**Conical reducing adapter, ISO-K 63 to KF40**

**Who needs it and why**
- Laboratories and tool builders who connect a pump, valve or chamber with an ISO-K 63 port to a KF40 line.
- They change lines often and want one rigid fitting with both ports on one axis.

**Must fit**
- ISO-K 63 (ISO 1609): flange 95 mm across, 12 mm thick; 70 mm seat for a centring ring that enters 2 mm; back groove for claws, 80 to 90 mm across, 2 mm deep. Beside the claws the body stays under 80 mm.
- Bolted mates: the rim also takes a retaining ring of 3 mm wire at half thickness.
- KF40 (ISO 2861): flange 55 mm across, rim 3 mm, back sloped 15°, recess 41.2 mm by 2.5 mm deep. Behind the slope, the body stays under 44.5 mm to 8 mm from the face.
- Customers supply clamps, centring rings and O-rings.

**Targets**
- At most 100 mm between sealing faces, with at least 60 mm between the flange backs for a gloved hand.
- Clear bore at least 30 mm.
- At most 650 g as shipped.
- Sealing faces parallel within 1°.

**Loads and duty**
- Vacuum to 10⁻⁸ mbar; up to 0.5 bar above atmosphere during venting.
- Helium leak below 5 × 10⁻⁹ mbar·l/s.
- Side load of 50 N from the line, acting 200 mm beyond the KF face.
- Baking at 150 °C.
- Re-clamped weekly for ten years; wiped with isopropanol.
- Sealing faces protected in transit and storage; protection comes off by hand, without tools, at 100 N or less.

**Volume and cost**
- 2,000 a year.
- Factory cost at most €45, packed.

**Design reasoning**

**What the loads ask for**

The standards fix both ports, so the free choices are the body between them and how it joins the flanges.

Vacuum puts 1 bar on the outside. Take a long tube at the large end's radius with a 1.5 mm wall: collapse pressure is E/(4(1−ν²))·(t/R)³ = 53,000 × (1.5/35.75)³ = 3.9 MPa, or 39 bar. Air pressure does not set the wall.

The side load matters more. It puts 50 N × 203.5 mm = 10.2 N·m on a joint 3.5 mm behind the KF face, and 50 N × 280.5 mm = 14 N·m on one near the large flange. The KF flange has little thickness to carry its share, so that joint needs the closest look.

**One solid piece or three**

A single turning has no joints to leak. But a 95 mm bar 87 mm long weighs 4.9 kg, and nearly nine tenths of it becomes chips. That is hard to fit under €45. A straight 35 mm bore would save the taper boring, but the solid taper alone would then weigh about 0.74 kg, over the limit for the whole product.

So the adapter is three pieces: two turned flanges and a thin cone, welded together. Welds also stand the bake and, unlike adhesive, give off no gas.

**How steep the cone is**

The cone grows from 38 mm to 75 mm outside. Flanges, neck and collar take about 30 mm of the length. Filling the 100 mm limit gives a half angle of about 15°. Going down to 60 mm between the flange backs gives about 21.5°. I take 18°, where the taper is 18.5/tan 18° = 57 mm long. The faces are then 87 mm apart and the backs 70 mm.

The 38 mm neck clears the KF clamp by 3.25 mm a side. The 75 mm collar stays 2.5 mm a side inside the claws.

**Stainless steel**

Aluminium is lighter and turns faster, but its sealing faces mark more easily under weekly re-clamping. It is also soft beside a weld: annealed 5052 yields at about 90 MPa, below the stress worked out below for the KF joint. All three pieces are stainless steel 304, which needs no coating in vacuum.

**Welds on the vacuum side**

A weld on the outside would leave the fit between the pieces open to the vacuum, and trapped gas would seep out for hours. Both seams therefore lie in the bore, and the fits behind them open to the air. The KF seam is 3.5 mm under its face and the ISO seam 6.5 mm, so a torch reaches each from its own port.

A butt joint would rely on a fixture for alignment, and the short neck leaves no room to clamp one. Each flange instead has a socket that centres the cone, with 0.1 mm nominal play on diameter. The cone's ends sit on the socket floors, which set length and parallelism.

**The thin place in the KF flange**

The flange is 5 mm thick and the recess takes 2.5 mm. The rest is split into a 1 mm weld lip and a 1.5 mm socket. The side load pulls on the seam with 10,200/(π × 17.5²) = 10.6 N/mm. Acting 1.55 mm from the socket wall on a 1 mm lip, that gives 6 × 10.6 × 1.55 = 98 MPa in bending. Venting pressure adds 0.05 × 17.5/2 = 0.44 N/mm, or about 4 MPa. Annealed 304 yields at about 140 MPa at 150 °C, so a full 1 mm lip holds by a factor of about 1.4. At 0.85 mm nothing is left, and the general ±0.1 mm on three depths allows 0.7 mm: the lip needs a tolerance of its own, which isn't in the model yet.

**Keeping weld heat off the ISO seat**

The 12 mm of the ISO flange is a 5.5 mm socket, a 1.5 mm weld lip, a 2 mm groove and a 3 mm ring seat. The lip matches the 1.5 mm cone wall, so both edges melt together. The groove, 1 mm deep, separates the seat from the lip's heat and shrinkage. The lip stands free only over that 1 mm, so the same bending sum gives about 10 MPa here.

**Making the cone**

Rolling and welding a blank would add a lengthwise seam to the vacuum wall. Deep drawing needs several die sets, which 2,000 a year would hardly repay. Spinning needs a mandrel, so the cone is spun from a disc of 2.5 mm sheet.

One shear pass would thin the wall to 2.5 × sin 18° = 0.77 mm, so it is spun in stages with anneals between. I expect 1.75 to 2.1 mm to remain. Both ends are then turned outside to a 1.5 mm wall, which leaves at least 0.25 mm a side to clean up. With the same share of thinning, 2 mm sheet would end at 1.4 mm and fail to clean up. Spinning also asks for a shape that only widens and for blended corners, here 10 mm outside.

**Turning the flanges**

Both flanges are turned from hollow bar, which wastes less than solid. The KF sealing face, recess, rim and slope are cut while the bar holds the work; the socket follows in light cuts. The ISO claw groove is 5 mm wide, so a 5 mm milling cutter makes it in one lap. Sealing faces are turned to Ra 0.8 µm.

**Bought caps**

Film would protect the faces from dust but hardly from knocks. Each port gets a stock LDPE cap. Eight small lugs catch 0.6 mm a side in the ISO rim groove, or 0.4 mm behind the KF rim. Two moulds of our own would not pay at this volume. The caps come off before baking.

**Order of assembly**

1. Polish the outsides with sealing faces and weld fits masked; passivate, rinse and degrease. This comes first so that no compound or acid enters the sockets.
2. Seat the neck in the KF flange and the ISO flange on the cone; press between parallel plates with open centres and tack inside.
3. TIG weld each seam all round from its port, without filler, with argon on both sides.
4. Check length, parallelism and flatness; skim a face that has pulled.
5. Wash, dry, helium test and cap.

**Check against the brief**

- ISO-K 63, retaining ring and KF40 sizes: met. Large port 95 × 12 mm, seat 70 × 3 mm, claw groove 80 to 90 mm by 2 mm, rim groove 1.5 mm in radius; small port 55 mm, rim 3 mm, slope 15°, recess 41.2 × 2.5 mm.
- Length: met, 87 mm. Room between flange backs: met, 70 mm.
- Clear bore: met, 35 mm, with 2.5 mm a side to spare for a weld bead.
- Mass: met, about 560 g with caps at full sheet thickness, and less once the wall thins.
- Parallel within 1°: to be tested after welding.
- Vacuum and leak rate: to be tested, the leak on every piece.
- Outside air pressure: met, 39 bar collapse against 1 bar.
- Side load with venting pressure: to be tested. The sum gives about 102 MPa at the KF lip against 140 MPa, if the lip keeps its 1 mm and the weld fuses it right through; the first needs the tighter tolerance, and cut samples will show the second.
- Baking at 150 °C: to be tested, with caps off.
- Weekly re-clamping and wiping: to be tested.
- Faces protected in transit and storage: to be tested, by dropping packed adapters.
- Caps off by hand: to be tested. I estimate 35 N for the small one and 30 to 75 N for the large one, depending on shrinkage.
- Cost: not costed. The spun cone, hollow bar and stock caps serve it, but quotes must be summed against €45 before release.

Trade-offs remain. The KF seam is only 1 mm from the recess floor, so that flange is the likeliest to pull, and skimming its face takes the recess under 2.5 mm and the rim under 3 mm. That stays open until the face is drawn with spare thickness to skim. The spun wall varies, so the collar will finish somewhat under 75 mm. Wet halogen gases would pit 304.

design.py (build123d, millimetres) builds the pieces and their assembly, and ends with product, the parts list, where each made piece names the folder of its shop programs. Its other words: bodies: what moves as one, the first standing still; joins: how the copies of a body hold; joints: a tree, each at 0 in the pose drawn; holds_by: the pair that keeps a setting, or hand, or load; lifted: off the floor for this move; order: each copy with the way it comes from, and how far; show: about six seconds of the product at work; comes_out: pulls right out; yearly: how many are made in a year; spec: the ratings, loads, sizes and flows of such a product; tolerances: datums, sizes and fits that matter, by piece.

FILE: design.py
"""Conical vacuum reducer, ISO-K 63 to KF40: three welded pieces and two stock flange caps."""
from math import cos, radians, tan

from build123d import *


EDGE = 0.3  # break on turned edges

# Cone: its inside lies on the spinning mandrel, and both weld ends are turned to size outside
NECK_D = 38
COLLAR_D = 75
SHEET = 2.5  # spinning leaves 1.75 to 2.1 of it; taper and collar are drawn unthinned
END_WALL = 1.5  # at both welds; it cleans up on the thinnest spun wall
CONE_ANGLE = 18  # from the axis
NECK_LENGTH = 8.5
BLEND_R = 10
LENGTH = 87  # seal face to seal face
SOCKET_PLAY = 0.1  # on the diameter, at both ends

# Small port: KF40 socket-weld flange, ISO 2861
KF_D = 55
KF_THICK = 5  # the bored type, as the short neck has no room to clamp a butt weld
KF_RIM = 3
KF_BACK_ANGLE = 15
KF_RECESS_D = 41.2
KF_RECESS_DEPTH = 2.5
KF_LIP = 1  # weld lip between recess and socket, flush with the neck's bore

# Large port: ISO-K 63 socket-weld flange, ISO 1609
ISO_D = 95
ISO_THICK = 12
ISO_BORE_D = 70  # seats the centring ring, and runs on flush through weld lip and collar
CLAW_INNER_D = 80
CLAW_OUTER_D = 90
CLAW_DEPTH = 2
RING_GROOVE_R = 1.5  # takes the retaining ring of a bolt collar
ISO_SOCKET_DEPTH = 5.5
ISO_LIP = END_WALL  # weld lip, as thick as the wall that it is fused to
HEAT_GROOVE_WIDTH = 2  # between weld lip and ring seat
HEAT_GROOVE_DEPTH = 1
HEAT_GROOVE_R = 0.8
RELIEF_WIDTH = 1.1  # in the socket's corner
RELIEF_DEPTH = 0.5

# Stock flange caps: lugs hold them, and air passes between the lugs
CAP_WALL = 1
CAP_PLAY = 0.3  # a side, round the flange
CAP_DRAFT = 1
CAP_CORNER_R = 0.6
CAP_MOUTH_R = 0.6
LARGE_CAP_DEPTH = ISO_THICK
LARGE_CAP_RIM_D = 99
LARGE_CAP_RIM_HEIGHT = 1
LARGE_CAP_RIM_R = 1.5
LARGE_CAP_FLARE = 2
LARGE_CAP_CATCH = 0.6  # in the ring groove
SMALL_CAP_DEPTH = 5
SMALL_CAP_CATCH = 0.4  # behind the KF rim
LUGS = 8
LUG_ARC = 10
LUG_PRELOAD = 0.25  # springs the skirt, which draws the floor onto the seal face
LUG_ANGLE = 25  # both flanks, from the axis, so that a hand gets the cap on and off

BORE_D = NECK_D - 2 * END_WALL
KF_SOCKET_D = NECK_D + SOCKET_PLAY
KF_SOCKET_DEPTH = KF_THICK - KF_RECESS_DEPTH - KF_LIP
KF_BACK_D = KF_D - 2 * (KF_THICK - KF_RIM) / tan(radians(KF_BACK_ANGLE))
SPIGOT_D = ISO_BORE_D + 2 * END_WALL
SPIGOT_STEP = (COLLAR_D - SPIGOT_D) / 2
SPIGOT_LENGTH = ISO_SOCKET_DEPTH - SPIGOT_STEP + EDGE  # its bevelled shoulder stays clear of the socket's mouth
ISO_SOCKET_D = SPIGOT_D + SOCKET_PLAY
HEAT_GROOVE_Z = ISO_SOCKET_DEPTH + ISO_LIP
ISO_SEAT_DEPTH = ISO_THICK - HEAT_GROOVE_Z - HEAT_GROOVE_WIDTH
CONE_LENGTH = LENGTH - KF_THICK + KF_SOCKET_DEPTH - ISO_THICK + ISO_SOCKET_DEPTH
TAPER = tan(radians(CONE_ANGLE))
OUTER_KNEES = [(d / 2, NECK_LENGTH + (d - NECK_D) / 2 / TAPER) for d in (NECK_D, COLLAR_D)]
INNER_KNEES = [(d / 2, NECK_LENGTH + ((d - NECK_D) / 2 + SHEET / cos(radians(CONE_ANGLE))) / TAPER)
               for d in (BORE_D, ISO_BORE_D)]
INNER_BLENDS = [BLEND_R + SHEET, BLEND_R - SHEET]
DRAFT = tan(radians(CAP_DRAFT))
KF_FACE_Z = CAP_WALL
ISO_FACE_Z = KF_FACE_Z + LENGTH

UP = (Align.CENTER, Align.CENTER, Align.MIN)
DOWN = (Align.CENTER, Align.CENTER, Align.MAX)


def circle(part, d, z):
    """The round edge of diameter d at height z."""
    return min(part.edges().filter_by(GeomType.CIRCLE), key=lambda e: abs(e.radius - d / 2) + abs(e.arc_center.Z - z))


def corner(section, r, z):
    """The corner of a half section at radius r and height z."""
    return section.vertices().sort_by_distance((r, z, 0))[0]


def make_cone():
    """Neck end on z = 0."""
    shoulder_z = CONE_LENGTH - SPIGOT_LENGTH
    with BuildPart() as cone:
        with BuildSketch(Plane.XZ) as section:
            Polygon((BORE_D / 2, 0), (NECK_D / 2, 0), *OUTER_KNEES,
                    (COLLAR_D / 2, shoulder_z - SPIGOT_STEP), (SPIGOT_D / 2, shoulder_z), (SPIGOT_D / 2, CONE_LENGTH),
                    (ISO_BORE_D / 2, CONE_LENGTH), *reversed(INNER_KNEES), align=None)
            fillet([corner(section, *knee) for knee in OUTER_KNEES], BLEND_R)
            for knee, radius in zip(INNER_KNEES, INNER_BLENDS):
                fillet(corner(section, *knee), radius)
        revolve(axis=Axis.Z)
        # The neck's edge clears the corner of its socket; the bore's edges stay square for the welds
        chamfer(circle(cone, NECK_D, 0), EDGE)
    return cone.part


def make_kf_flange():
    """Seal face on z = 0."""
    with BuildPart() as flange:
        with BuildSketch(Plane.XZ) as section:
            Polygon((0, 0), (KF_D / 2, 0), (KF_D / 2, KF_RIM), (KF_BACK_D / 2, KF_THICK), (0, KF_THICK), align=None)
            fillet(corner(section, KF_D / 2, KF_RIM), EDGE)
        revolve(axis=Axis.Z)
        # Weld socket, which centres the neck
        with Locations((0, 0, KF_THICK)):
            CounterBoreHole(BORE_D / 2, KF_SOCKET_D / 2, KF_SOCKET_DEPTH)
        # Recess for the KF40 centring ring
        Cylinder(KF_RECESS_D / 2, KF_RECESS_DEPTH, align=UP, mode=Mode.SUBTRACT)
        chamfer([circle(flange, KF_D, 0), circle(flange, KF_RECESS_D, 0), circle(flange, KF_SOCKET_D, KF_THICK)], EDGE)
    return flange.part


def make_iso_flange():
    """Back on z = 0, seal face up."""
    with BuildPart() as flange:
        Cylinder(ISO_D / 2, ISO_THICK, align=UP)
        # Bore for the ISO 63 centring ring
        Hole(ISO_BORE_D / 2)
        # Weld socket with a lead-in and a relieved corner
        Cylinder(ISO_SOCKET_D / 2, ISO_SOCKET_DEPTH, align=UP, mode=Mode.SUBTRACT)
        chamfer(circle(flange, ISO_SOCKET_D, 0), SPIGOT_STEP)
        with Locations((0, 0, ISO_SOCKET_DEPTH)):
            Cylinder(ISO_SOCKET_D / 2 + RELIEF_DEPTH, RELIEF_WIDTH, align=DOWN, mode=Mode.SUBTRACT)
        # Groove that frees the weld lip, and keeps its heat and shrinkage from the ring seat
        with BuildSketch(Plane.XZ) as groove:
            with Locations((ISO_BORE_D / 2, HEAT_GROOVE_Z)):
                Rectangle(HEAT_GROOVE_DEPTH, HEAT_GROOVE_WIDTH, align=Align.MIN)
            fillet(corner(groove, ISO_BORE_D / 2 + HEAT_GROOVE_DEPTH, HEAT_GROOVE_Z), HEAT_GROOVE_R)
        revolve(axis=Axis.Z, mode=Mode.SUBTRACT)
        chamfer(circle(flange, ISO_BORE_D, ISO_THICK - ISO_SEAT_DEPTH), EDGE)
        # Groove for ISO-K claws
        with BuildSketch():
            Circle(CLAW_OUTER_D / 2)
            Circle(CLAW_INNER_D / 2, mode=Mode.SUBTRACT)
        extrude(amount=CLAW_DEPTH, mode=Mode.SUBTRACT)
        # Ring groove in the rim
        with Locations((0, 0, ISO_THICK / 2)):
            Torus(ISO_D / 2, RING_GROOVE_R, mode=Mode.SUBTRACT)
        fillet([circle(flange, ISO_D, ISO_THICK / 2 + side * RING_GROOVE_R) for side in (-1, 1)], EDGE)
        chamfer([circle(flange, d, 0) for d in (ISO_D, CLAW_OUTER_D, CLAW_INNER_D)], EDGE)
        chamfer([circle(flange, d, ISO_THICK) for d in (ISO_D, ISO_BORE_D)], EDGE)
    return flange.part


def snap_cup(flange_d, depth, edge_z, catch):
    """A cap with the inside of its floor on z = 0; its lugs hook behind the flange's rounded edge at edge_z."""
    seat_r = flange_d / 2 + CAP_PLAY
    mouth_r = seat_r + depth * DRAFT
    slope = tan(radians(LUG_ANGLE))
    tip_r, tip_z = flange_d / 2 - catch, edge_z - EDGE / 2 + (catch - LUG_PRELOAD) / slope
    flank = (mouth_r - tip_r) / slope
    with BuildPart() as lug:
        with BuildSketch(Plane.XZ):
            Polygon((tip_r, tip_z), (mouth_r, tip_z - flank), (mouth_r, tip_z + flank), align=None)
        revolve(axis=Axis.Z, revolution_arc=LUG_ARC)
    with BuildPart() as cup:
        with BuildSketch(Plane.XZ) as section:
            for wall, mode in ((CAP_WALL, Mode.ADD), (0, Mode.SUBTRACT)):
                Polygon((0, -wall), (seat_r + wall, -wall), (mouth_r + wall, depth), (0, depth), align=None, mode=mode)
                fillet(corner(section, seat_r + wall, -wall), CAP_CORNER_R + wall)
        revolve(axis=Axis.Z)
        with PolarLocations(0, LUGS, start_angle=-LUG_ARC / 2):
            add(lug)
    return cup.part


def make_large_cap():
    rim_r, rim_z = LARGE_CAP_RIM_D / 2, LARGE_CAP_DEPTH - LARGE_CAP_RIM_HEIGHT
    skirt_r = ISO_D / 2 + CAP_PLAY + CAP_WALL
    with BuildPart() as cap:
        add(snap_cup(ISO_D, LARGE_CAP_DEPTH, ISO_THICK / 2 - RING_GROOVE_R, LARGE_CAP_CATCH))
        # Thumb rim round the mouth
        with BuildSketch(Plane.XZ) as section:
            flare = (rim_r - LARGE_CAP_RIM_HEIGHT * DRAFT, rim_z)
            Polygon((skirt_r, rim_z - LARGE_CAP_FLARE), flare, (rim_r, LARGE_CAP_DEPTH), (skirt_r, LARGE_CAP_DEPTH), align=None)
            fillet(corner(section, *flare), LARGE_CAP_RIM_R)
            fillet(corner(section, rim_r, LARGE_CAP_DEPTH), CAP_MOUTH_R)
        revolve(axis=Axis.Z)
    return cap.part


def make_small_cap():
    with BuildPart() as cap:
        add(snap_cup(KF_D, SMALL_CAP_DEPTH, KF_RIM, SMALL_CAP_CATCH))
        fillet(circle(cap, KF_D + 2 * (CAP_PLAY + CAP_WALL), SMALL_CAP_DEPTH), CAP_MOUTH_R)
    return cap.part


if __name__ == "__main__":
    assembly = Compound(children=[
        Location((0, 0, KF_FACE_Z)) * make_kf_flange(),  # KF flange-1
        Location((0, 0, KF_FACE_Z + KF_THICK - KF_SOCKET_DEPTH)) * make_cone(),  # Cone-1
        Location((0, 0, ISO_FACE_Z - ISO_THICK)) * make_iso_flange(),  # ISO flange-1
        Location((0, 0, ISO_FACE_Z), (180, 0, 0)) * make_large_cap(),  # Large cap-1
        Location((0, 0, KF_FACE_Z)) * make_small_cap(),  # Small cap-1
    ])

STEEL = "stainless steel 304"
# The caps are uncoloured and milky translucent
CAP = {"material": "LDPE", "finish": "#c3d6e4 plastic", "flexible": True}
# Datums: each flange's seal face and ring seat; the end and the side of the cone's spigot
KF_SEAL, KF_SEAT = [(KF_D + KF_RECESS_D) / 4, 0, 0], [KF_RECESS_D / 2, 0, KF_RECESS_DEPTH / 2]
ISO_SEAL, ISO_SEAT = [(ISO_D + ISO_BORE_D) / 4, 0, ISO_THICK], [ISO_BORE_D / 2, 0, ISO_THICK - ISO_SEAT_DEPTH / 2]
SPIGOT_END, SPIGOT_SIDE = [(SPIGOT_D - END_WALL) / 2, 0, CONE_LENGTH], [SPIGOT_D / 2, 0, CONE_LENGTH - SPIGOT_LENGTH / 2]

product = {
    "name": "Conical vacuum reducing adapter, ISO-K 63 to KF40",
    "yearly": 2000,
    "pieces": {
        # Only the outsides are polished; seal faces and bores stay as turned or spun
        "KF flange": {"folder": "kf_flange", "material": STEEL, "finish": "polished stainless steel"},
        "Cone": {"folder": "cone", "material": STEEL, "finish": "polished stainless steel"},
        "ISO flange": {"folder": "iso_flange", "material": STEEL, "finish": "polished stainless steel"},
        "Large cap": {"bought": "protective cap for ISO-K 63 flange", "grams": 11, **CAP},
        "Small cap": {"bought": "protective cap for KF40 flange", "grams": 3, **CAP},
    },
    "bodies": {
        "adapter": ["KF flange-1", "Cone-1", "ISO flange-1"],
        "large cap": ["Large cap-1"],
        "small cap": ["Small cap-1"],
    },
    "joins": [
        # TIG without filler, all round in the bore from each port, argon on both sides; no bead is drawn
        ["Cone-1", "KF flange-1", "weld"],
        ["Cone-1", "ISO flange-1", "weld"],
    ],
    "joints": [
        # Each cap snaps on by its lugs; it can also be twisted, and is peeled off from one side
        {"name": "large cap off", "type": "slide", "on": "adapter", "moves": "large cap", "at": [0, 0, ISO_FACE_Z],
         "axis": [0, 0, 1], "range": [0, 30], "comes_out": True, "holds_by": ["Large cap-1", "ISO flange-1"]},
        {"name": "small cap off", "type": "slide", "on": "adapter", "moves": "small cap", "at": [0, 0, KF_FACE_Z],
         "axis": [0, 0, -1], "range": [0, 20], "comes_out": True, "holds_by": ["Small cap-1", "KF flange-1"], "lifted": True},
    ],
    "order": [
        {"put": ["KF flange-1"]},
        {"put": ["Cone-1"], "from": [0, 0, 1], "travel": 20},
        {"put": ["ISO flange-1"], "from": [0, 0, 1], "travel": 20},
        {"put": ["Large cap-1"], "from": [0, 0, 1], "travel": 20},
        {"put": ["Small cap-1"], "from": [0, 0, -1], "travel": 20},
    ],
    "show": [
        {"move": {"large cap off": 30}, "seconds": 1.5},
        {"move": {"small cap off": 20}, "seconds": 1.5},
        {"move": {"small cap off": 0}, "seconds": 1.5},
        {"move": {"large cap off": 0}, "seconds": 1.5},
    ],
    "spec": {
        "size": [LARGE_CAP_RIM_D, LARGE_CAP_RIM_D, LENGTH + 2 * CAP_WALL],
        "grams": 560,  # as drawn; about 500 once the wall has thinned
        "mates": [["ISO flange-1", "ISO-K63 flange", [0, 0, ISO_FACE_Z], [0, 0, 1]],
                  ["KF flange-1", "KF40 flange", [0, 0, KF_FACE_Z], [0, 0, -1]]],
        "vacuum": ["KF flange-1", "Cone-1", "ISO flange-1"],
        "mbar": 1e-8,
        "bake_c": 150,  # with the caps off
        "bar": 0.5,  # the most above the atmosphere; in use 1 bar presses from outside
        # The bore is open once the caps are off, and carries pumped gas under vacuum either way
        "flows": [{"of": "air", "bar": 0.5, "in": [0, 0, ISO_FACE_Z - ISO_SEAT_DEPTH],
                   "out": [0, 0, KF_FACE_Z + KF_RECESS_DEPTH], "bore": 34}],
    },
    "tolerances": {
        "KF flange": {
            "general": "ISO 2768-mK", "datums": [KF_SEAL, KF_SEAT],
            "features": [{"at": KF_SEAL, "place": 0.05, "ra": 0.8}, {"at": KF_SEAT, "size": [0, 0.2], "ra": 1.6},
                         {"at": [KF_SOCKET_D / 2, 0, KF_THICK - KF_SOCKET_DEPTH / 2], "size": "H10", "position": 0.1},
                         {"at": [KF_D / 2, 0, KF_RIM / 2], "size": "h9"}]},
        "Cone": {
            "general": "ISO 2768-mK", "datums": [SPIGOT_END, SPIGOT_SIDE],
            "features": [{"at": SPIGOT_SIDE, "size": "h10"},
                         {"at": [NECK_D / 2, 0, NECK_LENGTH / 2], "size": "h10", "position": 0.1},
                         {"at": [(NECK_D - END_WALL) / 2, 0, 0], "place": 0.1}]},
        "ISO flange": {
            "general": "ISO 2768-mK", "datums": [ISO_SEAL, ISO_SEAT],
            "features": [{"at": ISO_SEAL, "place": 0.05, "ra": 0.8}, {"at": ISO_SEAT, "size": "H11", "ra": 1.6},
                         {"at": [ISO_SOCKET_D / 2, 0, ISO_SOCKET_DEPTH / 2], "size": "H10", "position": 0.1},
                         {"at": [ISO_D / 2, 0, ISO_THICK - CLAW_DEPTH], "size": "h9"}]},
    },
}
